Hand-over after visit: slant-bed CNC turning centre

The customer group runs contract machining shops. They turn shafts and discs, then carry them to a second machine for cross holes, slots and flats. They want all of it done in one clamping. We expect to build 300 machines a year, and the works cost should stay near €60,000.

**Work.** Discs to 300 mm diameter, held by hub or bore. Shafts turned over 400 mm, supported at the free end. Bar to 45 mm, sawn to 800 mm; no bar feeder. Blanks to 60 kg arrive on an overhead hoist, so they want a 600 mm clear doorway.

**Cutting.** Spindle 4000 r/min, and 150 N·m for short spells. At least ten tools loaded. Driven tools need 10 N·m at 2000 r/min for slots and 4000 r/min for small drills. Rapid moves 25 m/min; feed force along the work 4.5 kN. Turned diameters must stay within 0.02 mm over a shift.

**Must fit what they own.**
- Chucks for an A2-6 nose (taper 106.375 mm, bolt circle 133.4 mm)
- Morse 5 centres (44.399 mm at the mouth)
- BMT55 tool holders (bore 55 mm, four M10 on a 64 mm square)

**Site.** The bay is 4.4 m long and 2.4 m deep with the machine running; service doors may open into the aisle. The shop doorway is 2.1 m high and the crane takes 5 t. Operators want the spindle 900 to 1200 mm above the floor. Supply is 400 V three-phase. There is no compressed air.

**Chips and coolant.** Steel and cast-iron chips, water-based emulsion. Chips must drop into their 800 mm high skips without shovelling. At least 120 litres of coolant in circulation. Cleaning has to be done from the front.

**Safety.** ISO 23125.

**Design reasoning**

**Slope, chips and the bay**

The work fixes the travels first. For a 300 mm disc the tool tip must reach 150 mm from the spindle axis, and it should pass the centre for facing. I give X 220 mm, so the tip runs from 45 mm past centre to 175 mm out. Z gets 510 mm. The tip then reaches 440 mm beyond the ends of the jaws.

The angle of the bed comes next. Wet chips on steel have a friction of about 0.5. At 30° the slope gives tan 30° = 0.58, which hardly moves them. At 60° they run well, but the X motor ends 1070 mm up the slope, and its upper corner stands at about 1890 mm before any roof. The doorway is 2100 mm, and the feed carries more of the slide's weight. At 45° that corner is at about 1680 mm and the roof can lie at 1820 mm. I take 45°, with the spindle at 1050 mm.

The tailstock could share the saddle's rails. With the tool 220 mm and the centre 482 mm beyond the jaws, however, the saddle covers x = 1315 to 1885 mm and the tailstock base 1680 to 1980 mm, so they would collide. The tailstock gets its own pair of size 35 rails lower on the same face, and the saddle passes above it on size 45.

Scraped box ways would damp better than roller rails. At 300 machines a year the hand work goes against the cost aim, so I use bought roller rails on machined seats. Only the feet of headstock and tailstock body are scraped.

The bed is one grey iron casting, closed, with 22 mm walls and 18 mm ribs between five cored bays. A weldment needs no pattern, but every bed would need long welds and stress relief. A pattern is shared by 300 castings a year. The pads on the slanted face have flanks at 48°, so they draw upward from the mould. Seats carry about 4 mm of stock.

The electrical cabinet is 990 mm long. Against the left end it would block the way to belts, chuck cylinder and power pack, so it hangs behind the headstock.

**Torque at the spindle, force at the slides**

An 11 kW motor with a base speed of 1500 r/min gives 70 N·m, and 95.5 N·m at its short-time 15 kW. Direct drive would need about 24 kW for 150 N·m. A built-in motor also puts its heat between the bearings and costs more. Five narrow V belts on 112 and 208 mm pulleys give 95.5 × 208/112 = 177 N·m. The standard foot-mounted motor sits on the bed's shelf, behind and below the spindle axis.

The bore builds outward from the bar: 52 mm draw tube bore, 60 mm tube, 65 mm spindle bore. Two 7020 angular contact bearings stand in front. An NN3018 roller bearing behind lets the spindle grow with heat. A 60 kg blank 200 mm ahead of the nose loads the front pair with 590 × 649/359 = 1.07 kN, and a 4 kN cut there adds 7.2 kN, against about 75 kN rated for each. With no air to purge seals, both ends have labyrinths, and the front one drains into the work area.

Without air, clamping is hydraulic. The rotary cylinder has 150 cm², so 22 bar pulls 33 kN. The 13° wedge turns 16 mm of stroke into 3.7 mm at each jaw. The tailstock's 50 mm cylinder pushes 19.6 cm² × 40 bar = 7.8 kN, and a reducing valve lowers that for slender shafts.

For the feeds, a 5 mm lead needs 5000 r/min for 25 m/min, beyond a 3000 r/min servo. A 20 mm lead halves the thrust to 2.8 kN. A 10 mm lead gives 30 m/min, and 10 N·m gives 2π × 10/0.01 × 0.9 = 5.65 kN, counted as 5.6 kN. X and Z share brackets, bearing caps, nut housing and coupling, which saves patterns and set-ups. X also has a spring brake, since its slide hangs on the slope. Each screw is held at both ends and stretched by 0.036 mm per metre, which takes up a rise of 3 K.

**A disc that turns but never lifts**

Twelve BMT55 stations fit on a disc 330 mm across flats. If the disc lifted to unlock, its gap would open among the chips. Instead a toothed ring piston moves 5 mm behind it and meshes with a fixed ring and the disc's ring together. Its 165 cm² at 40 bar gives 66 kN; I count on 60. A 4 kN cut at the tip, 275 mm from the turret axis, makes 1100 N·m. On 60° teeth at mean radii of 65 and 75.5 mm, that pushes the piston back with about 18 kN.

The driven tool's servo sits behind the turret. A shaft runs through the hollow turret spindle to a pair of mitre gears, and a slotted shaft drives the station facing the work. Only that station turns, so the others cause no heat or wear. For milling, a calliper on a disc holds the spindle.

**Getting work in and chips out**

A hoist hook must come straight down over the spindle. The sliding door therefore wraps over the front of the roof, and opening it also clears the roof back to 220 mm behind the spindle axis. The door's skin and its track are 3 mm sheet; most of the enclosure is 2 mm. The pane is 18 mm of glass and polycarbonate.

Chips fall from stainless covers onto a slide at only 23°, so jets of coolant flush them from it onto a hinged steel belt in the tank. The belt climbs 950 mm. At 45° the machine would be about 4350 mm long, nearly the whole bay; at 60° it is 3950 mm. Tank and conveyor roll out forward together. A sump reaching back along the machine's right end adds the volume that the narrow front tank lacks.

**Making and building it**

Housings and slides are sand cast in iron with 1.2° of draft, then milled and bored. Sheet parts are mostly laser cut and folded, which needs no dedicated tools at this volume. Spindle, tooth rings, piston and index gears are case-hardened 20MnCr5, ground on their seats or sliding faces. The tool disc is 42CrMo4, nitrided, with its station faces, bores and key slots ground afterwards. Rails, screws, bearings, motors, chuck, valves, pumps and control are bought.

The bed is levelled first. Then come rails, Z feed, saddle, X feed and cross slide, followed by headstock, spindle cartridge, motor and belts. Turret and tailstock are built aside and aligned to the spindle before their dowel holes are reamed through both pieces. Hydraulics, covers and enclosure follow, then tank with conveyor, and the cabinet.

**Check against the hand-over**

Work: 350 mm diameter against 300 and 440 mm turned length against 400, met. Stepped jaws grip hub or bore. Driven tools cut centred cross holes and slots in the same clamping, met; for flats wider than the cutter, turning the spindle in step with X must be worked out. The axial driven holder sits five stations from the turning tool. Right beside it, its collet nut would stand 33 mm ahead of the tip and strike a 300 mm disc before the tip reached the centre. The centre reaches from 42 to 542 mm beyond the jaws, so the free end is supported. Bar size is met: 52 mm bore, and about 1010 mm from the cylinder's rear to the jaw ends. An 800 mm bar must go in from the left through the service door, as only 542 mm is free before the centre. That takes 600 mm beyond the machine's end, and the bay leaves only 450 mm, so loading such bars within the bay is missed unless the aisle lies there. Before release the buyer must confirm that it does or accept bars sawn to 600 mm, which take only about 400 mm beyond the machine's end. The clear doorway is 689 mm against 600, met. The spindle is laid out for 80 kg, 200 mm ahead of its nose, against 60, met.

Cutting: 177 N·m against 150, met by calculation. The 4000 r/min isn't shown: the belts then run at π × 0.208 × 66.7 = 44 m/s, and at 4500 r/min at 49 m/s, where catalogues limit narrow V belts to 42 to 50 m/s. Their maker must allow it before release, or ribbed belts replace them; life at top speed is to be tested. Twelve stations against ten, met; eight come with holders, the customers' own fill the rest. The tool servo gives 15 N·m until its 3.7 kW is reached at about 2350 r/min, and turns at up to 5000 r/min, against 10 N·m at 2000 r/min for slots and 4000 r/min for small drills; both met. Rapids of 30 m/min and 5.6 kN along the work, against 25 and 4.5, met. The 0.02 mm over a shift is to be tested: the slides are measured at the motors, and the headstock has only ribs to cool it. Each kelvin in its 220 mm under the axis shifts the diameter by about 0.0034 mm, so 6 K uses that up: a temperature sensor and compensation must be added.

Interfaces: A2-6, Morse 5 and BMT55, met. A chuck whose draw thread isn't M60 × 2 needs another draw tube.

Site: 3950 of 4400 mm long and 1870 of 2100 mm high, met. Depth is 1920 mm, or 2160 mm with the pendant swung fully out, against 2400, met. Mass is 4200 kg dry against 5 t, met as an estimate, to be weighed. Spindle height 1050 mm, within 900 to 1200, met. Supply is 400 V and nothing needs air, met.

Chips leave at 942 mm, above the 800 mm skips, met. Cast-iron fines can pass a hinged belt and settle in the tank; trials must show whether it needs a scraper. Coolant at the lower mark is about 140 litres after allowing for the conveyor's steel, against 120, met. Cleaning from the front is missed: the tank rolls out forward, but its pump hoses and plugs must first be parted at the right end. Before release their couplings must move to the machine's front right corner, within reach from the front; the model still has them at the right end. Their bracket, the way of hoses and cables past the conveyor, and what the longer hoses cost in coolant pressure have to be worked out.

ISO 23125: both the sliding door and the service door have guard locks, and the pane is bought to class B3. The guards' impact strength and the whole safety chain are to be tested. The chain's performance level must be worked out first.

Cost: not costed, so €60,000 isn't shown; parts and hours must be priced. The belt drive, bought rails, shared feed parts and folded sheet serve it.

One hazard stays open. Only the control keeps turret and tailstock apart; there is no mechanical catch, so a wrong program or offset can bring them together. Before release the tailstock, whose switch reports only its back position, needs a position sensor, and the control a barred zone that follows it.

design.py (build123d, millimetres) builds the pieces and their assembly, and ends with product, the parts list, where each made piece names the folder of its shop programs. Its other words: bodies: what moves as one, the first standing still; joins: how the copies of a body hold; joints: a tree, each at 0 in the pose drawn; stops: copies that meet at the end of a range; loops: pins that close a linkage; couples: gears, screws, belts and cables; followers: pushed along until they touch; springs: their two ends; cables: drawn only; order: each copy with the way it comes from, and how far; show: about six seconds of the product at work; pushed: stays until it is moved on; yearly: how many are made in a year; spec: the ratings, loads, sizes and flows of such a product; drives: what moves each axis; tools: tool points with their payload; unit: two parts of one bought reducer or screw; harnesses: wires and cables with their ends, holds and runs, cut to length; fills: oil, gas, sand, potting or vacuum in a vessel, not drawn; tolerances: datums, sizes and fits that matter, by piece. Part 1 of 11:

FILE: design.py
"""Slant-bed CNC turning centre: 45 degree bed, A2-6 spindle, twelve-station driven-tool turret, tailstock, chip conveyor."""
from contextlib import contextmanager
from itertools import accumulate
from math import asin, acos, atan2, cos, degrees, hypot, log, pi, radians, sin, sqrt, tan

from build123d import *


# ---------------------------------------------------------------- main sizes
# x = 0 is the left wall, y = 0 the front of the skirt, z = 0 the floor.
LENGTH = 2600
ROOF_Z = 1820
DOOR_TOP = 1870
SKIRT_TOP = 370
CREASE_Z = 530
APRON_TOP = 670
GROOVE_TOP = 835
LEAN = 6                                # the front leans back above the crease
LEFT_DEPTH, GREY_DEPTH, RIGHT_DEPTH = 1350, 1105, 1470
SHEET = 2
LIP = 25
BRACKET_T = 6

SLOPE = 45
SPINDLE_Y, SPINDLE_Z = 420, 1050
WALL_X, PARTITION = 870, 3              # wet face and thickness of the headstock partition
NOSE_X = 897                            # flange face of the spindle nose
DISC_X = 1310                           # front face of the tool disc
TURRET_U = 355                          # turret axis from the spindle axis
CENTRE_X = 1540                         # tip of the tailstock centre
X_RANGE = (-125, 95)
Z_RANGE = (-290, 220)                   # the radial driven tool comes up to the jaws
TAIL_RANGE = (-440, 60)
DOOR_TRAVEL = 690

# The slant frame: x along the spindle, u up the slope, w square to it, zero on the spindle axis.
HOME = Location()
SLANT = Location((0, SPINDLE_Y, SPINDLE_Z), (SLOPE, 0, 0))
RIGHT, LEFT, BACK, FRONT, UP, DOWN = (1, 0, 0), (-1, 0, 0), (0, 1, 0), (0, -1, 0), (0, 0, 1), (0, 0, -1)

IRON, DC01, S235, C45, ALLOY = "cast iron GJL-300", "steel DC01", "mild steel S235", "steel C45", "alloy steel 42CrMo4"
CASE_STEEL, STAINLESS, GALVANISED = "case-hardening steel 20MnCr5", "stainless steel 304", "galvanised steel DX51D"
NITRIDING_STEEL = "nitriding steel 31CrMoV9"
WHITE, GREY, PALE, DARK = "#f1f1f1 paint", "#767676 paint", "#b4b4b6 paint", "#3d3f41 paint"
STEEL, BLACK, BROWNED, BRUSHED, MOTOR_BLACK = "steel", "blackened steel", "#6b4a3c paint", "stainless steel", "black paint"


def slant(u, w):
    """(y, z) of a point of the slant frame."""
    c, s = cos(radians(SLOPE)), sin(radians(SLOPE))
    return SPINDLE_Y + u * c - w * s, SPINDLE_Z + u * s + w * c


def on_slope(y, w):
    """(y, z) on a face that is parallel to the bed."""
    return y, SPINDLE_Z + (y - SPINDLE_Y) * tan(radians(SLOPE)) + w / cos(radians(SLOPE))


def front(z, proud=0):
    """(y, z) on the leaning front, or on a face that stands proud of it."""
    return (z - CREASE_Z) * tan(radians(LEAN)) - proud / cos(radians(LEAN)), z


def polar(r, angle):
    return r * cos(radians(angle)), r * sin(radians(angle))


def circle(x, d, n, start=0):
    """n points on a pitch circle about the x axis."""
    return [(x, *polar(d / 2, start + k * 360 / n)) for k in range(n)]


def spread(a, b, n):
    return [a + (b - a) * k / (n - 1) for k in range(n)]


def both(v, about=0):
    return about - v, about + v


# ---------------------------------------------------------------- features
# Each works on the BuildPart that is open. Across X a sketch is (y, z), across Y (x, z), across Z (x, y).
ADD, CUT = Mode.ADD, Mode.SUBTRACT
ALONG = {"X": RIGHT, "Y": BACK, "Z": UP}
DRAFT, STOCK = 1.2, 4                   # of the castings: degrees, and machining stock
DRILL_POINT, PORTAL_POINT, FAR = tan(radians(20)), tan(radians(31)), 3000     # drills of 140 degrees; the portal's have 118
ROOT, SMALL_ROOT, MILLED_ROOT = 0.8, 0.5, 1     # inside corners: turned; of key seats and seal grooves; milled
NIP, FITTING_STOCK = 0.2, 0.3                   # a bearing cap's ground spigot clamps the outer rings; its flange stands this far off
UNDERCUT_WIDE, UNDERCUT_DEEP = 2.5, 0.6         # run-out of the grinding wheel; its corner is as round as it is deep


def across(axis, at):
    return {"X": Plane.YZ.offset(at), "Y": Plane.XZ.offset(-at), "Z": Plane.XY.offset(at)}[axis]


def outline(points):
    """A face through corners (u, v) or (u, v, radius)."""
    corners = []
    for k, p in enumerate(points):
        here = Vector(*p[:2])
        if len(p) < 3 or not p[2]:
            corners.append((here, None, here))
            continue
        a, b = ((Vector(*q[:2]) - here).normalized() for q in (points[k - 1], points[(k + 1) % len(points)]))
        half = acos(a.dot(b)) / 2
        corners.append((here + a * (p[2] / tan(half)), here + (a + b).normalized() * (p[2] / sin(half) - p[2]), here + b * (p[2] / tan(half))))
    edges = []
    for (start, middle, end), (following, _, _) in zip(corners, corners[1:] + corners[:1]):
        if middle is not None:
            edges.append(Edge.make_three_point_arc(start, middle, end))
        if (following - end).length > 1e-6:
            edges.append(Edge.make_line(end, following))
    return Face(Wire(edges))


def rect(u, v, r=0):
    return [(u[0], v[0], r), (u[1], v[0], r), (u[1], v[1], r), (u[0], v[1], r)]


def ngon(flats, n, start=0):
    return [polar(flats / 2 / cos(pi / n), start + (k + 0.5) * 360 / n) for k in range(n)]


def prism(axis, points, span, mode=ADD, at=(HOME,)):
    """An outline extruded along an axis, once at each place."""
    solid = extrude(across(axis, min(span)) * outline(points), abs(span[1] - span[0]), dir=ALONG[axis], mode=Mode.PRIVATE)
    add([place * solid for place in at], mode=mode)


def block(x, y, z, mode=ADD, r=0, axis="Z", at=(HOME,)):
    """A block between limits; its edges along the axis have the radius r."""
    u, v, span = {"X": (y, z, x), "Y": (x, z, y), "Z": (x, y, z)}[axis]
    prism(axis, rect(u, v, r), span, mode, at)


def rod(axis, d, span, centres=((0, 0),), mode=ADD, at=(HOME,)):
    """Cylinders along an axis: bosses, or with CUT, bores."""
    plane = across(axis, min(span))
    solids = [Solid.make_cylinder(d / 2, abs(span[1] - span[0]), Plane(plane.from_local_coords(c), z_dir=ALONG[axis])) for c in centres]
    add([place * solid for place in at for solid in solids], mode=mode)


def bore(axis, d, span, centres=((0, 0),), at=(HOME,)):
    rod(axis, d, span, centres, CUT, at)


def turned(profile, mode=ADD, axis="X", at=(HOME,)):
    """A closed profile of (place along the axis, diameter) or (place, diameter, corner radius), revolved."""
    if axis == "Z":
        solid = revolve(Plane.XZ * outline([(d / 2, z, *r) for z, d, *r in profile]), Axis.Z, mode=Mode.PRIVATE)
    else:
        solid = revolve(outline([(x, d / 2, *r) for x, d, *r in profile]), Axis.X, mode=Mode.PRIVATE)
    add([place * solid for place in at], mode=mode)


def stepped(start, *steps, hole=0, edge=0, mode=ADD, axis="X", at=(HOME,)):
    """A shaft or a bore from start through steps of (diameter, up to); edge chamfers its two ends."""
    profile, x = [], start
    for d, to in steps:
        profile += [(x, d), (to, d)]
        x = to
    if edge:
        lead = 2 * edge if mode == CUT else -2 * edge
        (_, first), (_, last) = profile[0], profile[-1]
        profile = [(start, first + lead), (start + edge, first), *profile[1:-1], (x - edge, last), (x, last + lead)]
    turned([(start, hole), *profile, (x, hole)], mode, axis, at)


def undercut(d, x, side):
    """The grinding undercut at the shoulder x of a journal that lies to this side of it (+1 or -1)."""
    floor, end = d - 2 * UNDERCUT_DEEP, x + side * UNDERCUT_WIDE
    turned([(x, d + 4), (x, floor, UNDERCUT_DEEP), (end - side * UNDERCUT_DEEP / tan(radians(22)), floor), (end, d), (end, d + 4)], CUT)


def groove(span, inside, outside, r):
    """A turned groove between two diameters, with round corners."""
    turned(rect(span, (inside, outside), r), CUT)


def drilled(d, mouth, end, at=(HOME,), angle=140):
    """A blind drilling from its mouth to where the drill's point begins."""
    way = Vector(end) - Vector(mouth)
    turned([(-0.5, 0), (-0.5, d), (way.length, d), (way.length + d / 2 / tan(radians(angle / 2)), 0)], CUT, "Z", [place * Plane(mouth, z_dir=way).location for place in at])


def moulded(axis, points, parting, ends, mode=ADD, draft=DRAFT, at=(HOME,)):
    """An outline on the parting of a mould, drawn with draft to each of its ends."""
    face, halves = across(axis, parting) * outline(points), []
    for end in ends:
        way = Vector(ALONG[axis]) * (end - parting)
        halves.append(Solid.extrude_taper(face if face.normal_at().dot(way) > 0 else across(axis, parting) * outline(points[::-1]), way, draft))
    whole = halves[0].fuse(*halves[1:]) if halves[1:] else halves[0]
    add([place * whole for place in at], mode=mode)


def lump(section, span, reach=0):
    """A section along X that is moulded on its side: top, underside and ends fall away from the parting at y = 0, the ends to the span at its flanks, or at y = reach."""
    half, heights = max(abs(p[0]) for p in section), [p[1] for p in section]
    if section == rect(both(half), both(half), half):           # a round one draws by itself
        heights = both(2 * half)
    rise = max(half, reach) * tan(radians(DRAFT))
    with BuildPart(mode=Mode.PRIVATE) as one:
        moulded("Y", rect((span[0] - rise, span[1] + rise), (min(heights), max(heights))), 0, both(half + 1))
        prism("X", section, (span[0] - 2 * rise, span[1] + 2 * rise), Mode.INTERSECT)
    add(one.part)


def blend(part, r):
    """Fillets the inside corners of a casting."""
    sides, corners = {}, []
    for face in part.faces():
        for edge in face.edges():
            sides.setdefault(edge, []).append(face)
    for edge, faces in sides.items():
        step = faces[0].normal_at(edge @ 0.5) - faces[-1].normal_at(edge @ 0.5)
        if step.length > 0.3 and part.part.is_inside(edge @ 0.5 + step * 0.05):
            corners.append(edge)
    fillet(corners, r)


def seat(way, at, r=0, **limits):
    """A milled face that looks one way, within limits on the other axes; with a corner radius it is the floor of a pocket."""
    spans = {"x": both(FAR), "y": both(FAR), "z": both(FAR), way[1].lower(): (at, FAR) if way[0] == "+" else (-FAR, at), **limits}
    return {"way": way, "at": at, "r": r, "spans": list(spans.values())}


def milled(seats, at=(HOME,)):
    for s in seats:
        block(*s["spans"], CUT, s["r"], s["way"][1], at)


def strip(path, t):
    """The section of a folded sheet: the metal lies left of the path, and each bend has one thickness of inner radius, unless its point gives another."""
    heads = [atan2(b[1] - a[1], b[0] - a[0]) for a, b in zip(path, path[1:])]
    near, far = [], []
    for p, a, b in zip(path, heads[:1] + heads, heads + heads[-1:]):
        turn = (b - a + pi) % (2 * pi) - pi
        reach, way, r = t / cos(turn / 2), a + turn / 2 + pi / 2, p[2] if len(p) > 2 else t
        radii = (0, 0) if abs(turn) < 1e-9 else (r + t, r) if turn > 0 else (r, r + t)
        near.append((p[0], p[1], radii[0]))
        far.append((p[0] + reach * cos(way), p[1] + reach * sin(way), radii[1]))
    return near + far[::-1]


def folded(axis, path, span, t=SHEET):
    """A sheet with parallel bends."""
    prism(axis, strip(path, t), span)


def panel(plane, points, lips=None, t=SHEET):
    """A sheet on a plane (metal from 0 to t above it), with lips at its edges.
    lips: {edge: folds}; edge k runs from corner k to the next; folds is a length (one square lip toward the metal's side) or [(angle, length), ...]."""
    lips = {k: v if isinstance(v, list) else [(90, v)] for k, v in (lips or {}).items()}
    n, corners = len(points), [Vector(*p[:2]) for p in points]
    sense = 1 if sum(a.cross(b).Z for a, b in zip(corners, corners[1:] + corners[:1])) > 0 else -1
    ways = [(corners[(k + 1) % n] - corners[k]).normalized() for k in range(n)]
    outs = [Vector(w.Y, -w.X) * sense for w in ways]
    backs = [2 * t * tan(radians(abs(lips[k][0][0])) / 2) if k in lips else 0 for k in range(n)]
    flat = []
    for k in range(n):
        a, b = corners[k] - outs[k - 1] * backs[k - 1], corners[k] - outs[k] * backs[k]
        flat.append(a + ways[k - 1] * ((b - a).cross(ways[k]).Z / ways[k - 1].cross(ways[k]).Z))
    extrude(plane * outline([(c.X, c.Y, *p[2:]) for c, p in zip(flat, points)]), t, dir=plane.z_dir)
    for k, folds in lips.items():
        back = backs[k] if folds[0][0] > 0 else backs[k] / 2
        path, heading = [(-back - 0.5, 0), (0, 0)], 0
        for angle, length in folds:
            heading += angle
            path.append((path[-1][0] + polar(length, heading)[0], path[-1][1] + polar(length, heading)[1]))
        section = Plane(flat[k] + ways[k] + outs[k] * back, x_dir=outs[k], z_dir=outs[k].cross(Vector(UP))) * outline(strip(path, t))
        extrude(plane * section, (flat[(k + 1) % n] - flat[k]).length - 2, dir=plane.x_dir * ways[k].X + plane.y_dir * ways[k].Y)


def wall(axis, at, inward, points, lips=None, t=SHEET):
    """A panel square to an axis; its metal and lips lie on the side inward (+1 or -1)."""
    plane = across(axis, at)
    if plane.z_dir.dot(Vector(ALONG[axis])) * inward < 0:
        plane, points = Plane(plane.origin, plane.x_dir, -plane.z_dir), [(p[0], -p[1], *p[2:]) for p in points]
    panel(plane, points, lips, t)


def spur_teeth(module, teeth, span, phase=0, backlash=0.1):
    """An involute gear about X, 20 degrees; a tooth stands at the angle phase from +y."""
    pitch_r = module * teeth / 2
    base_r, tip_r, root_r = pitch_r * cos(radians(20)), pitch_r + module, pitch_r - 1.25 * module
    involute = lambda r: degrees(tan(acos(base_r / r)) - acos(base_r / r))
    half = lambda r: 90 / teeth - degrees(backlash / 4 / pitch_r) + involute(pitch_r) - involute(max(r, base_r))
    low_r, edges = max(base_r, root_r), []
    for k in range(teeth):
        a = phase + k * 360 / teeth
        for side in (-1, 1):
            edges.append(Edge.make_three_point_arc(*(polar(r, a + side * half(r)) for r in (low_r, pitch_r, tip_r))))
            if low_r > root_r:
                edges.append(Edge.make_line(*(polar(r, a + side * half(r)) for r in (root_r, low_r))))
        edges.append(Edge.make_three_point_arc(*(polar(tip_r, a + side * half(tip_r)) for side in (-1, 0, 1))))
        edges.append(Edge.make_three_point_arc(*(polar(root_r, a + b) for b in (half(root_r), 180 / teeth, 360 / teeth - half(root_r)))))
    face = Face(Wire(edges))
    face = face.fillet_2d(0.38 * module, [v for v in face.vertices() if hypot(v.X, v.Y) < root_r + 0.01])
    extrude(across("X", span[0]) * face, span[1] - span[0], dir=RIGHT)


def key_sizes(d):
    """DIN 6885 key for a shaft (a low or narrow one on the hollow spindles): width, height, depth in the shaft, depth in the hub."""
    return next(s for over, s in ((80, (22, 9, 5.5, 3.9)), (30, (10, 8, 5, 3.3)), (22, (8, 7, 4, 3.3)), (17, (6, 6, 3.5, 2.8)), (12, (5, 5, 3, 2.3))) if d > over)


def key(d, span, mode=ADD):
    """A round-ended key on top of a shaft about X; with CUT, its seat."""
    width, height, deep, _ = key_sizes(d)
    add(Pos(span[0], 0, d / 2 - deep) * make_key(width, height, span[1] - span[0]), mode=mode)


def keyed_bore(d, span):
    width, _, _, deep = key_sizes(d)
    bore("X", d, span)
    block(span, both(width / 2), (0, d / 2 + deep), CUT, SMALL_ROOT, "X")


def loop(r0, r1, distance):
    """The face inside a belt round two wheels, the first at the origin and the second along +u."""
    a = 90 - degrees(asin((r0 - r1) / distance))
    second = lambda angle: (distance + polar(r1, angle)[0], polar(r1, angle)[1])
    return Face(Wire([Edge.make_three_point_arc(polar(r0, a), (-r0, 0), polar(r0, -a)), Edge.make_line(polar(r0, -a), second(-a)),
                      Edge.make_three_point_arc(second(-a), second(0), second(a)), Edge.make_line(second(a), polar(r0, a))]))


# ---------------------------------------------------------------- parts list, places, fastenings and order of assembly
PIECES, MAKERS, PLACES, BODY, HOLES, JOINS, ORDER = {}, {}, {}, {}, {}, [], []
BENCH = [ORDER]
PORT = 13.16                            # G1/4
PITCH = {3: 0.5, 4: 0.7, 5: 0.8, 6: 1, 8: 1.25, 10: 1.5, 12: 1.75, 16: 2, PORT: 1.337}
CLEARANCE = {3: 3.4, 4: 4.5, 5: 5.5, 6: 6.6, 8: 9, 10: 11, 12: 13.5, 16: 17.5}
COUNTERBORE = {3: 6.5, 4: 8, 5: 10, 6: 11, 8: 14, 10: 17.5, 12: 20, 16: 26}
CAP_HEAD = {3: (5.5, 2.5), 4: (7, 3), 5: (8.5, 4), 6: (10, 5), 8: (13, 6), 10: (16, 8), 12: (18, 10), 16: (24, 14)}
BUTTON_HEAD = {3: (5.7, 2), 4: (7.6, 2.5), 5: (9.5, 3), 6: (10.5, 4), 8: (14, 5)}
CAP, BUTTON, GRUB, TIE_ROD = "Cap screw", "Button screw", "Set screw", "Tie rod"
STANDARD = {CAP: "ISO4762", BUTTON: "ISO7380", GRUB: "ISO4026", TIE_ROD: "stud with sleeve nut from the mounting kit for NG6 sandwich valves, grade 12.9,"}


def listed(name, entry):
    def register(function):
        PIECES[name], MAKERS[name] = entry, function
        return function
    return register


def made(name, material, finish, **more):
    return listed(name, {"folder": name.lower().replace(" ", "_").replace("-", "_"), "material": material, "finish": finish, **more})


def bought(name, what, finish=STEEL, grams=None, material="steel", **more):
    return listed(name, {"bought": what, "finish": finish, "material": material, **({"grams": grams} if grams else {}), **more})


def thread(d, pitch, span, male=False, axis="X"):
    return {"male": male, "d": d, "pitch": pitch, "from": [v * span[0] for v in ALONG[axis]], "to": [v * span[1] for v in ALONG[axis]]}


def point(frame, *p):
    return [round(v, 3) for v in (frame * Pos(*p)).position]


def heading(frame, way):
    return [round(v, 6) for v in (frame * Pos(*way)).position - frame.position]


UPHILL, DOWNHILL, OFF_BED = heading(SLANT, BACK), heading(SLANT, FRONT), heading(SLANT, UP)


def copy(piece, place=HOME, body="frame"):
    PLACES.setdefault(piece, []).append(place)
    name = f"{piece}-{len(PLACES[piece])}"
    BODY[name] = body
    return name


def put(copies, way=UP, travel=2500, **how):
    """One step of the assembly."""
    BENCH[-1].append({"put": list(copies), **(how or {"from": list(way), "travel": travel})})
    return copies


def fit(piece, place=HOME, body="frame", way=UP, travel=2500, **how):
    return put([copy(piece, place, body)], way, travel, **how)[0]


@contextmanager
def group(name, way=UP, travel=2500, **how):
    """A unit that is built aside, and then goes in as one."""
    BENCH.append([])
    yield
    steps = BENCH.pop()
    BENCH[-1].append({"group": name, "steps": steps})
    put(["@" + name], way, travel, **how)


def join(how, first, *others):
    JOINS.extend([other, first, how] for other in others)


def note_hole(name, place, **hole):
    """Books a hole on the piece of a copy, in the piece's coordinates: at its mouth, with "out" pointing to the screw's head."""
    piece, number = name.rsplit("-", 1)
    own = PLACES[piece][int(number) - 1].inverse() * place
    hole = {"at": [round(v, 2) + 0 for v in own.position], "out": [round(v, 5) + 0 for v in heading(own, UP)], **hole}
    if all((Vector(h["at"]) - Vector(hole["at"])).length > 0.1 for h in HOLES.setdefault(piece, [])):
        HOLES[piece].append(hole)
        if "tap" in hole and "bought" in PIECES[piece]:
            PIECES[piece].setdefault("threads", []).append({"male": False, "d": hole["tap"], "pitch": PITCH[hole["tap"]], "from": hole["at"], "to": point(own, 0, 0, -hole["depth"])})


def bolt(size, through, into, frame, points, out, grip, sunk=0, kind=CAP, singly=False, then=(), between=None):
    """Screws of size (d, length) that clamp grip mm of the copies through onto the copy into. points: where the threads begin; sunk: depth of the counterbore;
    then: the further moves by which a screw leaves a closed room; between: a further copy in the clamp, and its thickness."""
    d, length = size
    piece = f"{kind} M{d}x{length}"
    PIECES[piece] = {"bought": f"{STANDARD[kind]} M{d}x{length}", "finish": "zinc steel" if kind == BUTTON else BLACK}
    if kind == TIE_ROD:
        PIECES[piece].update(material="steel", threads=[thread(d, PITCH[d], (-length, 3 * d - length), True, "Z")])
    screws = []
    for p in points:
        mouth = frame * Plane(p, z_dir=out).location
        screws.append(copy(piece, mouth * Pos(0, 0, grip), BODY[into]))
        note_hole(into, mouth, tap=d, depth=length - grip + 2 * PITCH[d])
        for name in [through] if isinstance(through, str) else through:
            note_hole(name, mouth * Pos(0, 0, grip + sunk), d=CLEARANCE[d], depth=grip + sunk, **({"counterbore": [COUNTERBORE[d], sunk]} if sunk else {}))
        if between:
            note_hole(between[0], mouth * Pos(0, 0, between[1]), d=CLEARANCE[d], depth=between[1])
    for step in [[s] for s in screws] if singly else [screws]:
        way, travel = heading(frame, out), length + sunk + 5
        put(step, way, travel, **({"path": [[v * travel for v in way], *then]} if then else {}))
    return screws


def tack(through, into, points, out, frame=HOME, grip=SHEET, **how):
    """The usual panel screw, M5 x 10. In sheet its thread is tapped in the metal itself, 2.5 pitches in 2 mm, in place of a clinch nut"""
    return bolt((5, 10), through, into, frame, points, out, grip, kind=BUTTON, **how)


def set_screw(size, hub, frame, tips, out, wall_thickness):
    """Set screws in a hub, with their tips on what they hold."""
    d, length = size
    piece = f"{GRUB} M{d}x{length}"
    PIECES[piece] = {"bought": f"{STANDARD[GRUB]} M{d}x{length}", "finish": BLACK}
    places = [frame * Plane(p, z_dir=out).location for p in tips]
    for place in places:
        note_hole(hub, place * Pos(0, 0, wall_thickness), tap=d, depth=wall_thickness + 2)
    return put([copy(piece, place * Pos(0, 0, length), BODY[hub]) for place in places], heading(frame, out), wall_thickness + 5)


def tapped(d, depth, name, frame, points, out):
    """Threads that stay empty, or take a fitting."""
    for p in points:
        note_hole(name, frame * Plane(p, z_dir=out).location, tap=d, depth=depth)


def dowel(size, through, into, frame, points, out, grip, sunk=0):
    """Dowels in holes that are reamed through grip mm of the copies through, under a counterbore of depth sunk; half of each stands in the copy into."""
    d, length = size
    piece = f"Dowel {d}x{length}"
    PIECES[piece] = {"bought": f"ISO2338 {d}x{length}"}
    places = [frame * Plane(p, z_dir=out).location for p in points]
    for place in places:
        note_hole(into, place, ream=d, depth=length / 2 + 1)
        for name in through:
            note_hole(name, place * Pos(0, 0, grip + sunk), d=d, depth=grip + sunk, **({"counterbore": [COUNTERBORE[d], sunk]} if sunk else {}))
    join("press", into, *put([copy(piece, place * Pos(0, 0, -length / 2), BODY[into]) for place in places], heading(frame, out), grip + length))


def screw_holes(piece, pilot_point=DRILL_POINT):
    """Drills, counterbores, reams and taps what the fastenings ask of a piece."""
    tools = []
    for hole in HOLES.get(piece, []):
        depth = hole["depth"]
        if "d" in hole:
            wide, sunk = hole.get("counterbore", (0, -0.01))
            profile = [(wide / 2, 0.01), (wide / 2, -sunk)] * bool(wide) + [(hole["d"] / 2, -sunk), (hole["d"] / 2, -depth - 0.01), (0, -depth - 0.01)]
        else:
            d, less = (hole["tap"], PITCH[hole["tap"]]) if "tap" in hole else (hole["ream"], 0.3)
            core, bottom = (d - less) / 2, depth + 2 * less
            profile = [(d / 2, 0.01), (d / 2, -depth), (core, -depth), (core, -bottom), (0, -bottom - (DRILL_POINT if "tap" in hole else pilot_point) * core)]
        tool = Solid.revolve(Plane.XZ * outline([(0, 0.01), *profile]), 360, Axis.Z)
        tools.append(Plane(hole["at"], z_dir=hole["out"]).location * tool)
    if tools:
        add(tools, mode=CUT)


# ---------------------------------------------------------------- standard parts
# Cap screws are of class 12.9. Each screw, stud and nut on a piece that turns, travels or carries a motor is set with threadlocker.
def make_screw(kind, d, length):
    with BuildPart() as part:
        shank = [(-length, 0), (-length, d - 1), (0.5 - length, d), (0, d)]
        if kind == GRUB:
            top, socket = 0, d / 2
            turned([*shank, (0, 0)], axis="Z")
        elif kind in (CAP, TIE_ROD):
            top, (head, socket) = d if kind == CAP else 3 * d, CAP_HEAD[d]
            turned([*shank, (0, head), (top - 0.1 * d, head), (top, 0.9 * head), (top, 0)], axis="Z")
        else:
            top, (head, socket) = 0.55 * d, BUTTON_HEAD[d]
            turned([*shank, (0, head), (0.08 * d, head), (0.3 * d, 0.82 * head), (top, 0.45 * head), (top, 0)], axis="Z")
        prism("Z", ngon(socket, 6), (top - 0.6 * socket, top), CUT)
    return part.part


def make_dowel(d, length):
    with BuildPart() as part:
        stepped(0, (d + 0.015, length), edge=d / 10, axis="Z")      # m6
    return part.part


def ring(inside, outside, width, edge=0, axis="X"):
    with BuildPart() as part:
        stepped(0, (outside, width), hole=inside, edge=edge, axis=axis)
    return part.part


def o_ring(inside, cord):
    with BuildPart() as part:
        Torus((inside + cord) / 2, cord / 2)
    return part.part


Z_TO_X, TURNED_ROUND = Rot(0, 90, 0), Rot(0, 0, 180)
BEARINGS = {"7205": (25, 52, 15, "angular contact ball bearing 7205 P4, 60 degrees"), "7020": (100, 150, 24, "angular contact ball bearing 7020 AC P4"),
            "NN3018": (90, 140, 37, "double row cylindrical roller bearing NN3018 P4"), "6016": (80, 125, 22, "BEARING 6016"), "6004": (20, 42, 12, "sealed deep groove ball bearing 6004-2RS"),
            "6005": (25, 47, 12, "sealed deep groove ball bearing 6005-2RS")}


def make_bearing(number, half):
    d, outside, width, _ = BEARINGS[number]
    split = d + 0.32 * (outside - d)
    return ring(d, split, width, axis="Z") if half == "inner" else ring(split + 0.1, outside, width, axis="Z")


def bearing(number, place, shaft_body, housing_body, way, travel=2500):
    for half in ("inner", "outer"):
        PIECES[f"Bearing {number} {half}"] = {"bought": BEARINGS[number][3], "finish": STEEL, "material": "steel"}
    return put([copy(f"Bearing {number} inner", place * Z_TO_X, shaft_body), copy(f"Bearing {number} outer", place * Z_TO_X, housing_body)], way, travel)


LOCKNUTS = {25: (1.5, 38, 14), 80: (2, 105, 15), 90: (2, 120, 22), 100: (2, 130, 24)}       # pitch, outside, width


def make_locknut(d):
    _, outside, width = LOCKNUTS[d]
    with BuildPart() as part:
        turned([(0, d), (0, d + 8), (2, outside), (width - 1, outside), (width, outside - 2), (width, d)])
        block((0, width), both(outside / 20 + 1), (outside / 2 - 2.5, outside), CUT, at=[Rot(a, 0, 0) for a in range(0, 360, 90)])
    return part.part


def locknut(d, place, body):
    """Its face bears at the place's origin, and it comes from the place's +x."""
    pitch, _, width = LOCKNUTS[d]
    PIECES[f"Locknut M{d}"] = {"bought": f"precision locknut M{d}x{pitch}", "finish": BLACK, "material": "steel", "threads": [thread(d, pitch, (0, width))]}
    return fit(f"Locknut M{d}", place, body, heading(place, RIGHT))


def make_key(width, height, length):
    with BuildPart(mode=Mode.PRIVATE) as part:
        block((0, length), both(width / 2), (0, height), r=width / 2)
        fillet([e for face in part.faces().filter_by(Axis.Z) for e in face.edges()], SMALL_ROOT)
    return part.part


def fit_key(d, span, frame, body):
    width, height, deep, _ = key_sizes(d)
    size = f"{width}x{height}x{span[1] - span[0]}"
    PIECES[f"Key {size}"] = {"bought": f"parallel key DIN 6885 A {size}", "finish": STEEL, "material": "steel"}
    return fit(f"Key {size}", frame * Pos(span[0], 0, d / 2 - deep), body, heading(frame, UP), height)


NUTS = {12: (18, 10.8), 16: (24, 14.8), 24: (36, 21.5)}


def make_nut(d):
    flats, height = NUTS[d]
    with BuildPart() as part:
        prism("Z", ngon(flats, 6, 30), (0, height))
        turned([(0, d), (0, flats), (0.1 * flats, 1.3 * flats), (height - 0.1 * flats, 1.3 * flats), (height, flats), (height, d)], Mode.INTERSECT, "Z")
    return part.part


def nuts(d, places, way, travel=2500, body="frame", **how):
    PIECES[f"Nut M{d}"] = {"bought": f"ISO4032 M{d}"}
    return put([copy(f"Nut M{d}", place, body) for place in places], way, travel, **how)


FOAM_WIDE, FOAM_FREE, FOAM_FITTED = 20, 3, 2
FOAM_STRIP = f"self-adhesive closed-cell NBR foam strip {FOAM_WIDE} x {FOAM_FREE}, {{}} long"


def foam_frame(axis, u, v, r):
    """A sealing strip, laid inside these limits."""
    with BuildPart() as part:
        prism(axis, rect(u, v, r), (0, FOAM_FREE))
        prism(axis, rect(*((low + FOAM_WIDE, high - FOAM_WIDE) for low, high in (u, v)), max(r - FOAM_WIDE, 0)), (0, FOAM_FREE), CUT)
    return part.part


def tack_on_foam(cover, gasket, into, points, out, thick=SHEET, length=10, kind=BUTTON):
    for p in points:
        note_hole(gasket, Plane(p, z_dir=out).location * Pos(0, 0, FOAM_FREE), d=CLEARANCE[5], depth=2 * FOAM_FREE)
    bolt((5, length), cover, into, HOME, points, out, thick + FOAM_FITTED, kind=kind)


UNION_NOSE, SWITCH_REACH, SWITCH_GROOVE = 17, 24, 1.5


@bought("Union", "straight male stud union 8L, G1/4 with captive seal", "zinc steel", threads=[thread(PORT, PITCH[PORT], (-10, 0), True, "Z")])
def make_union():
    with BuildPart() as part:
        prism("Z", ngon(19, 6), (0, 7))
        stepped(-10, (PORT, 1), (14, UNION_NOSE), edge=0.8, axis="Z")
        bore("Z", 6, (-10, UNION_NOSE))
    return part.part


@bought("Port plug", "screw plug G1/4 with captive seal", "zinc steel", threads=[thread(PORT, PITCH[PORT], (-10, 0), True, "Z")])
def make_port_plug():
    with BuildPart() as part:
        stepped(-10, (PORT, 0), (18, 4), edge=0.8, axis="Z")
        prism("Z", ngon(6, 6), (-3, 4), CUT)
    return part.part


@bought("Grease nipple", "grease nipple DIN 71412 A M6x1", "zinc steel", threads=[thread(6, 1, (-5.5, 0), True, "Z")])
def make_grease_nipple():
    with BuildPart() as part:
        prism("Z", ngon(7, 6), (0, 3))
        turned([(-5.5, 0), (-5.5, 5), (-5, 6), (3, 6), (4, 4.5), (6, 4.5), (7.5, 6.5, 1), (10, 4), (10, 0)], axis="Z")
        bore("Z", 2.5, (-5.5, 8))
    return part.part


def fit_nipples(into, frame, points, out, depth=8):
    tapped(6, depth, into, frame, points, out)
    put([copy("Grease nipple", frame * Plane(p, z_dir=out).location, BODY[into]) for p in points], heading(frame, out), 10)


def hose_end(name, frame, at, out):
    return {"on": name, "by": "fitting", "at": point(frame, *at), "out": heading(frame, out)}


def fit_ports(piece, into, frame, points, out):
    """Unions or plugs in G1/4 ports. Gives the ends that hoses take."""
    tapped(PORT, 12.5, into, frame, points, out)
    places = [frame * Plane(p, z_dir=out).location for p in points]
    return [hose_end(name, place, (0, 0, UNION_NOSE), UP) for name, place in zip(put([copy(piece, place, BODY[into]) for place in places], heading(frame, out), 20), places)]


@bought("Proximity switch", "pressure-proof inductive switch M8x1 with sealing collar for an O-ring, 100 bar, 24 V PNP, range 1.5, with M8 socket", BRUSHED, 25, threads=[thread(8, 1, (0, SWITCH_REACH), True, "Z")])
def make_proximity_switch():
    with BuildPart() as part:
        stepped(0, (8, SWITCH_REACH + 20), edge=0.5, axis="Z")
        prism("Z", ngon(13, 6), (SWITCH_REACH + 3, SWITCH_REACH + 8))
        turned([(SWITCH_REACH, 13.2), (SWITCH_REACH, 15.6), (SWITCH_REACH + 3, 15.6), (SWITCH_REACH + 3, 6), (SWITCH_REACH + SWITCH_GROOVE, 6), (SWITCH_REACH + SWITCH_GROOVE, 13.2)], axis="Z")
    return part.part


def switch_threads(places, length=SWITCH_REACH):
    return [{"male": False, "d": 8, "pitch": 1, "from": point(place, 0, 0, SWITCH_REACH), "to": point(place, 0, 0, SWITCH_REACH - length)} for place in places]


def switch_holes(places):
    stepped(-3, (8, SWITCH_REACH), (16, SWITCH_REACH + 5), mode=CUT, axis="Z", at=places)


def fit_switches(frame, places, body, sealed=True):
    """One that reaches into oil has an O-ring between its collar and the spot face."""
    for place in places:
        if sealed:
            fit("Bush seal", frame * place * Pos(0, 0, SWITCH_REACH + SWITCH_GROOVE / 2), body, heading(frame * place, UP), 10)
        fit("Proximity switch", frame * place, body, heading(frame * place, UP), SWITCH_REACH + 5)


# ================================================================ bed and guides
BED_X = (400, 2520)
BED_FOOT, BED_BACK = 110, 1300
FACE_W, FACE_U = -520, (-370, 670)      # the slanted face
RAIL_W = -510
BED_WALL, BED_RIB, BAYS = 22, 18, 5
BED_FRONT = round(slant(FACE_U[0], FACE_W)[0])
PEDESTAL_Y, PEDESTAL_TOP = (200, 640), 830
SHELF_FRONT, SHELF_TOP = 420, 290
Z_RAIL_U, Z_RAIL_X = (190, 600), 1018
TAIL_RAIL_U, TAIL_RAIL_X = (-295, -75), 1225
Z_SCREW_U, TAIL_U = sum(Z_RAIL_U) / 2, sum(TAIL_RAIL_U) / 2
SCREW_HEIGHT, SCREW_DROP, TROUGH = 70, 45, 85   # ball screw above its floor, under its carriage; half width of its trough
CYLINDER_FLOOR = -535
STRIP_U, STRIP_W, STRIP_TILT = 60, -416.5, 12   # rib under the fixed cover strip, which lies flatter than the bed and laps over the tailstock's covers
STRIP = SLANT * Pos(0, STRIP_U, STRIP_W) * Rot(-STRIP_TILT, 0, 0)
STRIP_EDGES = (-91, 68)
FEET = [(480, 130), (700, 130), (1460, 600), (2300, 600), (620, 1225), (1460, 1225), (2300, 1225)]
PAD_HEIGHT, JACK_TIP, JACK_HEXAGON = 40, 16, (10, 28)       # the spanner works between pad and bed
# rail 35 and 45 with square blocks: rail width, height, hole pitch, screw, its grip; block top, width, length, hole square, floor
GUIDES = {35: dict(wide=34, high=29, pitch=80, screw=(8, 30), grip=17, top=55, across=70, long=110, square=50, clear=7.5),
          45: dict(wide=45, high=38, pitch=105, screw=(12, 40), grip=21, top=70, across=86, long=140, square=60, clear=9.5)}
BLOCK_PORT = 36                                 # grease ports in the top of a block 35, from its middle
RAILS = {"Z rail": (45, 1095), "X rail": (35, 560), "Tail rail": (35, 840)}
SADDLE_W = RAIL_W + GUIDES[45]["top"]
Z_FLOOR = SADDLE_W - SCREW_DROP - SCREW_HEIGHT
Z_BRACKET_X, BRACKET_LENGTH, END_LENGTH = 2000, 140, 70
SCREW_SPAN = {"Z": 770, "X": 375}               # between the brackets
RAM_W, RAM_X, RAM_LENGTH = -497, 1830, 620      # tailstock cylinder
RAM_FEET = (20, RAM_LENGTH - 20)
LUBRICATOR_Y, LUBRICATOR_Z = 295, 750           # its screws
BED_SOLE, RAMP = BED_FOOT - STOCK, SLOPE + 3    # the parting; flanks on the slanted face, so that they draw upward
BAY = (BED_X[1] - BED_X[0] - 2 * BED_WALL + BED_RIB) / BAYS
PEDESTAL_X = (BED_X[0], WALL_X - PARTITION)
STRIP_X = (WALL_X + 5, BED_X[1])
# x, u and w of each machined pad on the slanted face; the lower rail of a pair lies against a shoulder
RAIL_PADS = [((start - 5, start + RAILS[name][1] + 5), both(GUIDES[RAILS[name][0]]["wide"] / 2, u), RAIL_W)
             for name, start, pair in (("Z rail", Z_RAIL_X, Z_RAIL_U), ("Tail rail", TAIL_RAIL_X, TAIL_RAIL_U)) for u in pair]
FEED_PADS = [((x - 2, x + length + 2), both(half, Z_SCREW_U), Z_FLOOR) for x, length, half in ((Z_BRACKET_X, BRACKET_LENGTH, 80), (Z_BRACKET_X - SCREW_SPAN["Z"] - END_LENGTH, END_LENGTH, 70))]
BED_SEATS = [seat("-Z", BED_FOOT), seat("-X", SHEET), seat("+Z", SHELF_TOP, x=(-FAR, BED_X[0] - 10), y=(SHELF_FRONT - 15, FAR)), seat("+Z", PEDESTAL_TOP, x=(-FAR, WALL_X), y=(-FAR, PEDESTAL_Y[1] + 20)),
             seat("-X", BED_X[0], y=both(110, LUBRICATOR_Y), z=(LUBRICATOR_Z - 215, LUBRICATOR_Z + 40))]
SLANT_SEATS = [*[seat("+Z", w, x=(x[0] - 30, x[1] + 30), y=(u[0] - 20 * (k % 2), u[1] + 20)) for k, (x, u, w) in enumerate(RAIL_PADS)],
               *[seat("+Z", w, 10, x=(x[0] - 20, x[1] + 20), y=(u[0] - 4, u[1] + 4)) for x, u, w in FEED_PADS],
               *[seat("+Z", CYLINDER_FLOOR, 10, x=both(30, RAM_X + x), y=both(66, TAIL_U)) for x in RAM_FEET]]
COVER_SEAT_W, COVER_TRACK_U = FACE_W - STOCK, [(TAIL_U - 220, TAIL_U - 165), (TAIL_U + 142, TAIL_U + 195)]        # milled tracks for the legs of the tailstock's covers
COVER_FOOT_X, COVER_FOOT_U = (2340, 855), (200, 590)        # under the fixed Z cover, and under the left one wherever it stands
SLANT_SEATS += [*[seat("+Z", COVER_SEAT_W, x=(WALL_X, FAR), y=u) for u in COVER_TRACK_U],
                *[seat("+Z", COVER_SEAT_W, x=x, y=(u - 45, u + 5)) for x in ((COVER_FOOT_X[0] - 134, FAR), both(134, COVER_FOOT_X[1])) for u in COVER_FOOT_U]]
STRIP_SEATS = [seat("+Z", -SHEET, x=(WALL_X, FAR), y=both(25))]
RAM_HOLES, RAM_HOLE = [(RAM_X + x, TAIL_U) for x in RAM_FEET], 32       # for its hoses


def ramped(x, u, top, foot, mode=ADD):
    """A pad or a trough on the slanted face; x and u hold at its narrow side, top."""
    more = abs(top - foot) * tan(radians(RAMP))
    moulded("Z", rect((x[0] - more, x[1] + more), (u[0] - more, u[1] + more), more + 4), foot, [top], mode, RAMP, [SLANT])


def bed_form():
    """The closed wedge, the pedestal of the headstock, and the shelf of the motor and the power pack, as cast."""
    lean, top = lambda z: (z - BED_SOLE) * tan(radians(DRAFT)), PEDESTAL_TOP + STOCK
    with BuildPart() as part:
        prism("X", [(BED_FRONT, BED_SOLE), (BED_BACK, BED_SOLE), (BED_BACK, 1117, 20), (*slant(FACE_U[1], FACE_W), 8), on_slope(BED_FRONT, FACE_W)], BED_X)
        prism("X", [(PEDESTAL_Y[0] - lean(top), BED_SOLE), (BED_FRONT + 10, BED_SOLE), slant(40, FACE_W - 20), slant(40, FACE_W), (*slant(0, FACE_W), 20),
                    (PEDESTAL_Y[1] - STOCK, top), (PEDESTAL_Y[0], top)], PEDESTAL_X)
        prism("Y", [(0, BED_SOLE), (BED_X[0], BED_SOLE), (BED_X[0] + lean(ROOF_Z), ROOF_Z), (0, ROOF_Z)], both(FAR), CUT)
        moulded("Z", rect((SHEET - 2 * STOCK, BED_X[0] + 30), (SHELF_FRONT - STOCK, BED_BACK - 6), 8), BED_SOLE, [SHELF_TOP + STOCK])
        for y in both(70, LUBRICATOR_Y):
            moulded("Z", rect((BED_X[0] - 18, BED_X[0] + 50), both(30, y)), BED_SOLE, [LUBRICATOR_Z + 25])
        for x, y in FEET[:2]:
            moulded("Z", rect(both(45, x), (y - 60, y + 90), 20), BED_SOLE, [BED_FOOT + 50])
        ramped((1110, FAR), both(TROUGH - 5, Z_SCREW_U), Z_FLOOR - 6, FACE_W + 1, CUT)
        ramped((1220, FAR), both(55, TAIL_U), CYLINDER_FLOOR + STOCK, FACE_W + 1, CUT)
        for k, (x, u, w) in enumerate(RAIL_PADS):
            ramped(x, (u[0] - 10 * (1 - k % 2), u[1]), w + 5, FACE_W - 2)
        for x, u, w in FEED_PADS:
            ramped(x, (u[0] + 5, u[1] - 5), w + STOCK, Z_FLOOR - 8)
        prism("X", [(STRIP_U + side * u, w, r) for side in (1, -1) for u, w, r in ((30, FACE_W - 5, 0), (30, FACE_W, 0), (14, FACE_W, 8), (12, STRIP_W + 3, 0))[::side]], STRIP_X, at=[SLANT])
        blend(part, 5)
    return part.part


def bed_cores():
    """The rooms between the ribs, in the pedestal and under the shelf, with their windows. Lifting bars pass through the low windows."""
    inner_w, floor, wide = FACE_W - 28, BED_FOOT + BED_WALL, BAY - BED_RIB
    bays = [Pos(BED_X[0] + BED_WALL + k * BAY, 0, 0) for k in range(BAYS)]
    room = [(BED_FRONT + BED_WALL, floor, 20), (BED_BACK - BED_WALL, floor, 20), (BED_BACK - BED_WALL, 1095, 16), (*slant(638, inner_w), 16),
            (*slant(Z_SCREW_U + 135, inner_w), 20), (*slant(Z_SCREW_U + 95, Z_FLOOR - 28), 20), (*slant(Z_SCREW_U - 95, Z_FLOOR - 28), 20), (*slant(Z_SCREW_U - 135, inner_w), 20),
            (*slant(TAIL_U + 100, inner_w), 20), (*slant(TAIL_U + 75, CYLINDER_FLOOR - 26), 20), (*on_slope(BED_FRONT + BED_WALL, CYLINDER_FLOOR - 26), 20)]
    with BuildPart() as part:
        prism("X", room, (0, wide), at=bays)
        prism("Y", [(0, BED_SOLE), (BED_X[0] + BED_WALL, BED_SOLE), (BED_X[0] + BED_WALL + (ROOF_Z - BED_SOLE) * tan(radians(DRAFT)), ROOF_Z), (0, ROOF_Z)], both(FAR), CUT)
        fillet([e for face in part.faces() if abs(face.normal_at().X) > 0.9 for e in face.edges()], 8)
        for x, y in FEET[2:]:
            block(both(45, x), both(85, y), (BED_SOLE, BED_FOOT + 50), CUT, 20)
            fillet(part.edges(Select.NEW), 5)
        block((70, wide - 70), (BED_BACK - 40, BED_BACK), (420, 760), ADD, 60, "Y", bays)
        block((120, wide - 120), (BED_BACK - 40, BED_BACK), (200, 320), ADD, 40, "Y", bays[1::3])
        block((120, wide - 120), (BED_FRONT, BED_FRONT + 40), (200, 320), ADD, 40, "Y", bays[1::3])
        block((70, wide - 70), (700, 1120), (BED_SOLE - 80, floor + 5), ADD, 60, "Z", bays)
    with BuildPart() as more:
        prism("X", [(PEDESTAL_Y[0] + BED_WALL, BED_SOLE - 80), (BED_FRONT, BED_SOLE - 80), (*on_slope(BED_FRONT, FACE_W - 10), 30), (*slant(-26, FACE_W - 10), 20),
                    (PEDESTAL_Y[1] + 8, PEDESTAL_TOP - 45, 30), (PEDESTAL_Y[0] + BED_WALL, PEDESTAL_TOP - 45, 20)], (PEDESTAL_X[0] + 34, PEDESTAL_X[1] - BED_WALL))
        block((25, BED_X[0] - 4), (0, 405), (BED_SOLE - 80, SHELF_TOP - 30), r=20, axis="X", at=[Pos(0, y, 0) for y in (SHELF_FRONT + 20, SHELF_FRONT + 445)])
        fillet([e for face in more.faces().filter_by(Axis.X) for e in face.edges()], 10)
    return [*part.solids().sort_by(Axis.X), *more.solids()]


@made("Bed", IRON, DARK, threads=[{"male": False, "d": 24, "pitch": 3, "from": [x, y, BED_FOOT], "to": [x, y, BED_FOOT + 50]} for x, y in FEET])
def make_bed():
    form, cores = bed_form(), bed_cores()
    with BuildPart() as part:
        add(form)
        add(cores, mode=CUT)
        milled(BED_SEATS)
        milled(SLANT_SEATS, [SLANT])
        milled(STRIP_SEATS, [STRIP])
        bore("Z", 24, (BED_FOOT, BED_FOOT + 50), FEET)
        bore("Z", RAM_HOLE, (CYLINDER_FLOOR - 30, CYLINDER_FLOOR), RAM_HOLES, [SLANT])
        screw_holes("Bed", PORTAL_POINT)
    return part.part


def levelling_pad_form():
    with BuildPart() as part:
        turned([(0, 0), (0, 160), (14, 159), (PAD_HEIGHT, 70), (PAD_HEIGHT, 0)], axis="Z")
    return part.part


@made("Levelling pad", "cast iron", "#2f6f5f paint")
def make_levelling_pad():
    with BuildPart() as part:
        add(levelling_pad_form())
        bore("Z", JACK_TIP + 0.5, (PAD_HEIGHT - 8, PAD_HEIGHT))
    return part.part


def levelling_screw_blank():
    low, high = JACK_HEXAGON
    with BuildPart() as part:
        turned([(0, 0), (0, JACK_TIP - 2), (1, JACK_TIP), (low, JACK_TIP), (low, 19), (high + 1, 19), (high + 4, 24), (139, 24), (142, 18), (159, 18), (160, 16), (160, 0)], axis="Z")
    return part.part


@made("Levelling screw", C45, BLACK, threads=[thread(24, 3, (JACK_HEXAGON[1] + 1, 142), True, "Z")])
def make_levelling_screw():
    with BuildPart() as part:
        add(levelling_screw_blank())
        block((8.5, 12), both(12), JACK_HEXAGON, CUT, at=[Rot(0, 0, a) for a in range(0, 360, 60)])       # 17 across flats
    return part.part


def rail_section(size, play=0):
    half, high = GUIDES[size]["wide"] / 2 + play, GUIDES[size]["high"] + play
    side = [(half, 0), (half, 10), (half - 5, 15), (half - 5, high - 12 - play), (half, high - 7 - play), (half, high - 2), (half - 2, high)]
    return side + [(-y, z) for y, z in side[::-1]]


def rail(name):
    size, length = RAILS[name]
    with BuildPart() as part:
        prism("X", rail_section(size), (0, length))
        screw_holes(name)
    return part.part


def guide_block(name, size, ports=()):
    g = GUIDES[size]
    with BuildPart() as part:
        block(both(g["long"] / 2 - 15), both(g["across"] / 2), (g["clear"], g["top"]))
        block(both(g["long"] / 2), both(g["across"] / 2 - 1), (g["clear"], g["top"] - 8))
        prism("X", rail_section(size, 0.04), both(g["long"]), CUT)
        for x in ports:
            bore("Z", 3, (g["high"], g["top"]), [(x, 0)])
        screw_holes(name)
    return part.part


@bought("Z rail", "roller linear guide 45, rail 1095 with two square blocks")
def make_z_rail():
    return rail("Z rail")


@bought("Z block", "roller linear guide 45, rail 1095 with two square blocks", grams=3200)
def make_z_block():
    return guide_block("Z block", 45)


GUIDE_35 = "roller linear guide 35 with two square blocks, rail 560 for X and 840 for the tailstock"


@bought("X rail", GUIDE_35)
def make_x_rail():
    return rail("X rail")


@bought("Tail rail", GUIDE_35)
def make_tail_rail():
    return rail("Tail rail")


@bought("Guide block 35", GUIDE_35, grams=1600)
def make_guide_block_35():
    return guide_block("Guide block 35", 35, both(BLOCK_PORT))

def fit_guide(name, block_name, place, base, body, stations):
    """A rail on its base, and its blocks at stations along it. Gives each block with the place of its top."""
    size, length = RAILS[name]
    g = GUIDES[size]
    gaps = (length - 30) // g["pitch"]
    bar = fit(name, place, BODY[base], OFF_BED)
    bolt(g["screw"], bar, base, place, [(length / 2 + (k - gaps / 2) * g["pitch"], 0, 0) for k in range(gaps + 1)], UP, g["grip"], g["high"] - g["grip"])
    return [(fit(block_name, place * Pos(s, 0, 0), body, heading(place, RIGHT)), place * Pos(s, 0, g["top"])) for s in stations]


def bolt_to_blocks(size, carriage, blocks, square, grip, sunk):
    for name, top in blocks:
        bolt(size, carriage, name, top, [(a, b, 0) for a in both(square / 2) for b in both(square / 2)], UP, grip, sunk)


pads = put([copy("Levelling pad", Pos(x, y, 0)) for x, y in FEET])
with group("bed"):
    bed = fit("Bed")
    jacks = put([copy("Levelling screw", Pos(x, y, PAD_HEIGHT - 8)) for x, y in FEET], DOWN)
    nuts(24, [Pos(x, y, BED_FOOT - NUTS[24][1]) for x, y in FEET], DOWN)
for pad, jack in zip(pads, jacks):
    join("rests", pad, jack)


# ================================================================ feed drives (X and Z share their pieces)
# A feed's frame: x along the screw toward the motor, zero on the axis at the inner face of the motor bracket.
LEAD, STRETCH_GAP = 10, 1
NUT_HOLES = [polar(65 / 2, a) for a in (0, 45, 135, 180, 225, 315)]       # ball nut 32
SERVO_HOLES = 145                       # servo 130
CAP_SQUARE, SCREW_KEY = 50, (57, 79)
FOOT_GRIP, SPOT_FACE = 24, 3
END_SEAT, FEED_DOWEL = 19, (8, 30)      # both brackets and the nut housing stand on two dowels each
BUFFER_AT = (BRACKET_LENGTH - 20, 0, 62)


def footed(half, foot, thick, top, r, sole):
    """The section of a casting with a foot to each side; half and foot are half widths."""
    shoulder = sole + STOCK + thick + SPOT_FACE
    side = [(foot, sole, 0), (foot, shoulder - (foot - half) * tan(radians(DRAFT)), 3), (half, shoulder, 6), (half, top, r)]
    return side + [(-y, z, corner) for y, z, corner in side[::-1]]


def motor_bracket_form():
    with BuildPart() as part:
        lump(footed(48, 80, FOOT_GRIP, 42, 10, -SCREW_HEIGHT - STOCK), (-2, BRACKET_LENGTH + 2))
        lump(rect(both(65), (-SCREW_HEIGHT + 4, 75), 10), (BUFFER_AT[0] - 2, BRACKET_LENGTH + 2), 80)
        blend(part, 3)
    return part.part


def motor_bracket_core():
    with BuildPart() as part:
        stepped(-30, (38, 42), (72, BRACKET_LENGTH + 30))
        fillet(part.edges().filter_by(GeomType.CIRCLE).group_by(Axis.X)[1], 3)
        block((56, 110), both(24), (0, 45), r=8)                # window to the coupling
    return part.part


@made("Motor bracket", IRON, DARK)
def make_motor_bracket():
    with BuildPart() as part:
        add(motor_bracket_form())
        add(motor_bracket_core(), mode=CUT)
        milled([seat("-Z", -SCREW_HEIGHT), seat("-X", 0), seat("+X", BRACKET_LENGTH)])
        stepped(0, (52, 34), (44, BRACKET_LENGTH - 7), (110, BRACKET_LENGTH), edge=0.5, mode=CUT)       # housing seat 7205; servo 130 input
        bore("X", 21, (BUFFER_AT[0] - 5, BUFFER_AT[0]), [BUFFER_AT[1:]])
        screw_holes("Motor bracket")
    return part.part


def end_bracket_form():
    with BuildPart() as part:
        moulded("X", footed(38, 70, FOOT_GRIP, 35, 6, -SCREW_HEIGHT - STOCK), END_LENGTH / 2, (-2.5, END_LENGTH + 2.5))
    return part.part


@made("End bracket", IRON, DARK)
def make_end_bracket():
    with BuildPart() as part:
        add(end_bracket_form())
        milled([seat("-Z", -SCREW_HEIGHT), seat("-X", 0), seat("+X", END_LENGTH)])
        stepped(0, (52, END_SEAT), (44, END_LENGTH), edge=0.5, mode=CUT)      # housing seat 7205
        screw_holes("End bracket")
    return part.part


@made("Bearing cap", C45, BLACK)
def make_bearing_cap():
    with BuildPart() as part:
        block((-10, -NIP), both(33), both(33), r=6, axis="X")
        rod("X", 51.9, (-NIP, 4))
        bore("X", 42, (-10, 4))
        screw_holes("Bearing cap")
    return part.part


def nut_housing_form():
    with BuildPart() as part:
        moulded("X", [(-44, -37, 10), (44, -37, 10), (53, 15, 20), (53, SCREW_DROP + 3), (-53, SCREW_DROP + 3), (-53, 15, 20)], 0, both(37.5))
    return part.part


@made("Nut housing", IRON, DARK)
def make_nut_housing():
    with BuildPart() as part:
        add(nut_housing_form())
        milled([seat("+Z", SCREW_DROP), seat("-X", -35), seat("+X", 35)])
        stepped(-35, (50, 35), edge=1, mode=CUT)                # nut housing 32
        screw_holes("Nut housing")
    return part.part


@bought("Nut buffer", "polyurethane stop ring for a ball screw 32, 56 x 24 with barbed spigot 44", "#c8a03c plastic", material="rubber PU")
def make_nut_buffer():
    with BuildPart() as part:
        turned([(-6, 34), (-6, 43), (-3.5, 45), (-3.5, 43.6), (-1, 45), (-1, 44), (0, 44), (0, 56), (23, 56), (24, 54), (24, 34)])
    return part.part


@bought("Slide buffer", "polyurethane stop buffer 20 x 8 with stud M6 x 10", "#c8a03c plastic", material="rubber PU", threads=[thread(6, 1, (-10, 0), True)])
def make_slide_buffer():
    with BuildPart() as part:
        stepped(-10, (6, 0), (20, 8), edge=0.8)
    return part.part


def far_bearing(axis):
    return END_SEAT - END_LENGTH - SCREW_SPAN[axis]


def ball_screw(axis):
    """The far shoulder stands clear of its bearing, so that the locknut there stretches the screw by 0.036 a metre: 4.7 kN, for a rise of 3 K."""
    far = far_bearing(axis)
    with BuildPart() as part:
        stepped(far - 32, (25, far + STRETCH_GAP), (32, 4), (25, 50), (20, 82), edge=1)
        key(20, SCREW_KEY, CUT)
    return part.part


BALL_SCREW = "ground ball screw 32x10 C3 with preloaded nut, 935 long for Z and 540 for X"


@bought("Ball nut", BALL_SCREW)
def make_ball_nut():
    with BuildPart() as part:
        stepped(-53, (50, 35), (80, 47), hole=32.1)
        block((30, 50), both(45), (31, 45), CUT, at=[HOME, Rot(180, 0, 0)])
        screw_holes("Ball nut")
    return part.part


def screw_ends(axis):
    """Each thread runs on 2.5 under its bearing, so that the locknut always reaches the ring."""
    return [thread(25, 1.5, (31.5, 50), True), thread(25, 1.5, (far_bearing(axis) - 32, far_bearing(axis) - 12.5), True)]


@bought("Z ball screw", BALL_SCREW, threads=screw_ends("Z"))
def make_z_ball_screw():
    return ball_screw("Z")


@bought("X ball screw", BALL_SCREW, threads=screw_ends("X"))
def make_x_ball_screw():
    return ball_screw("X")
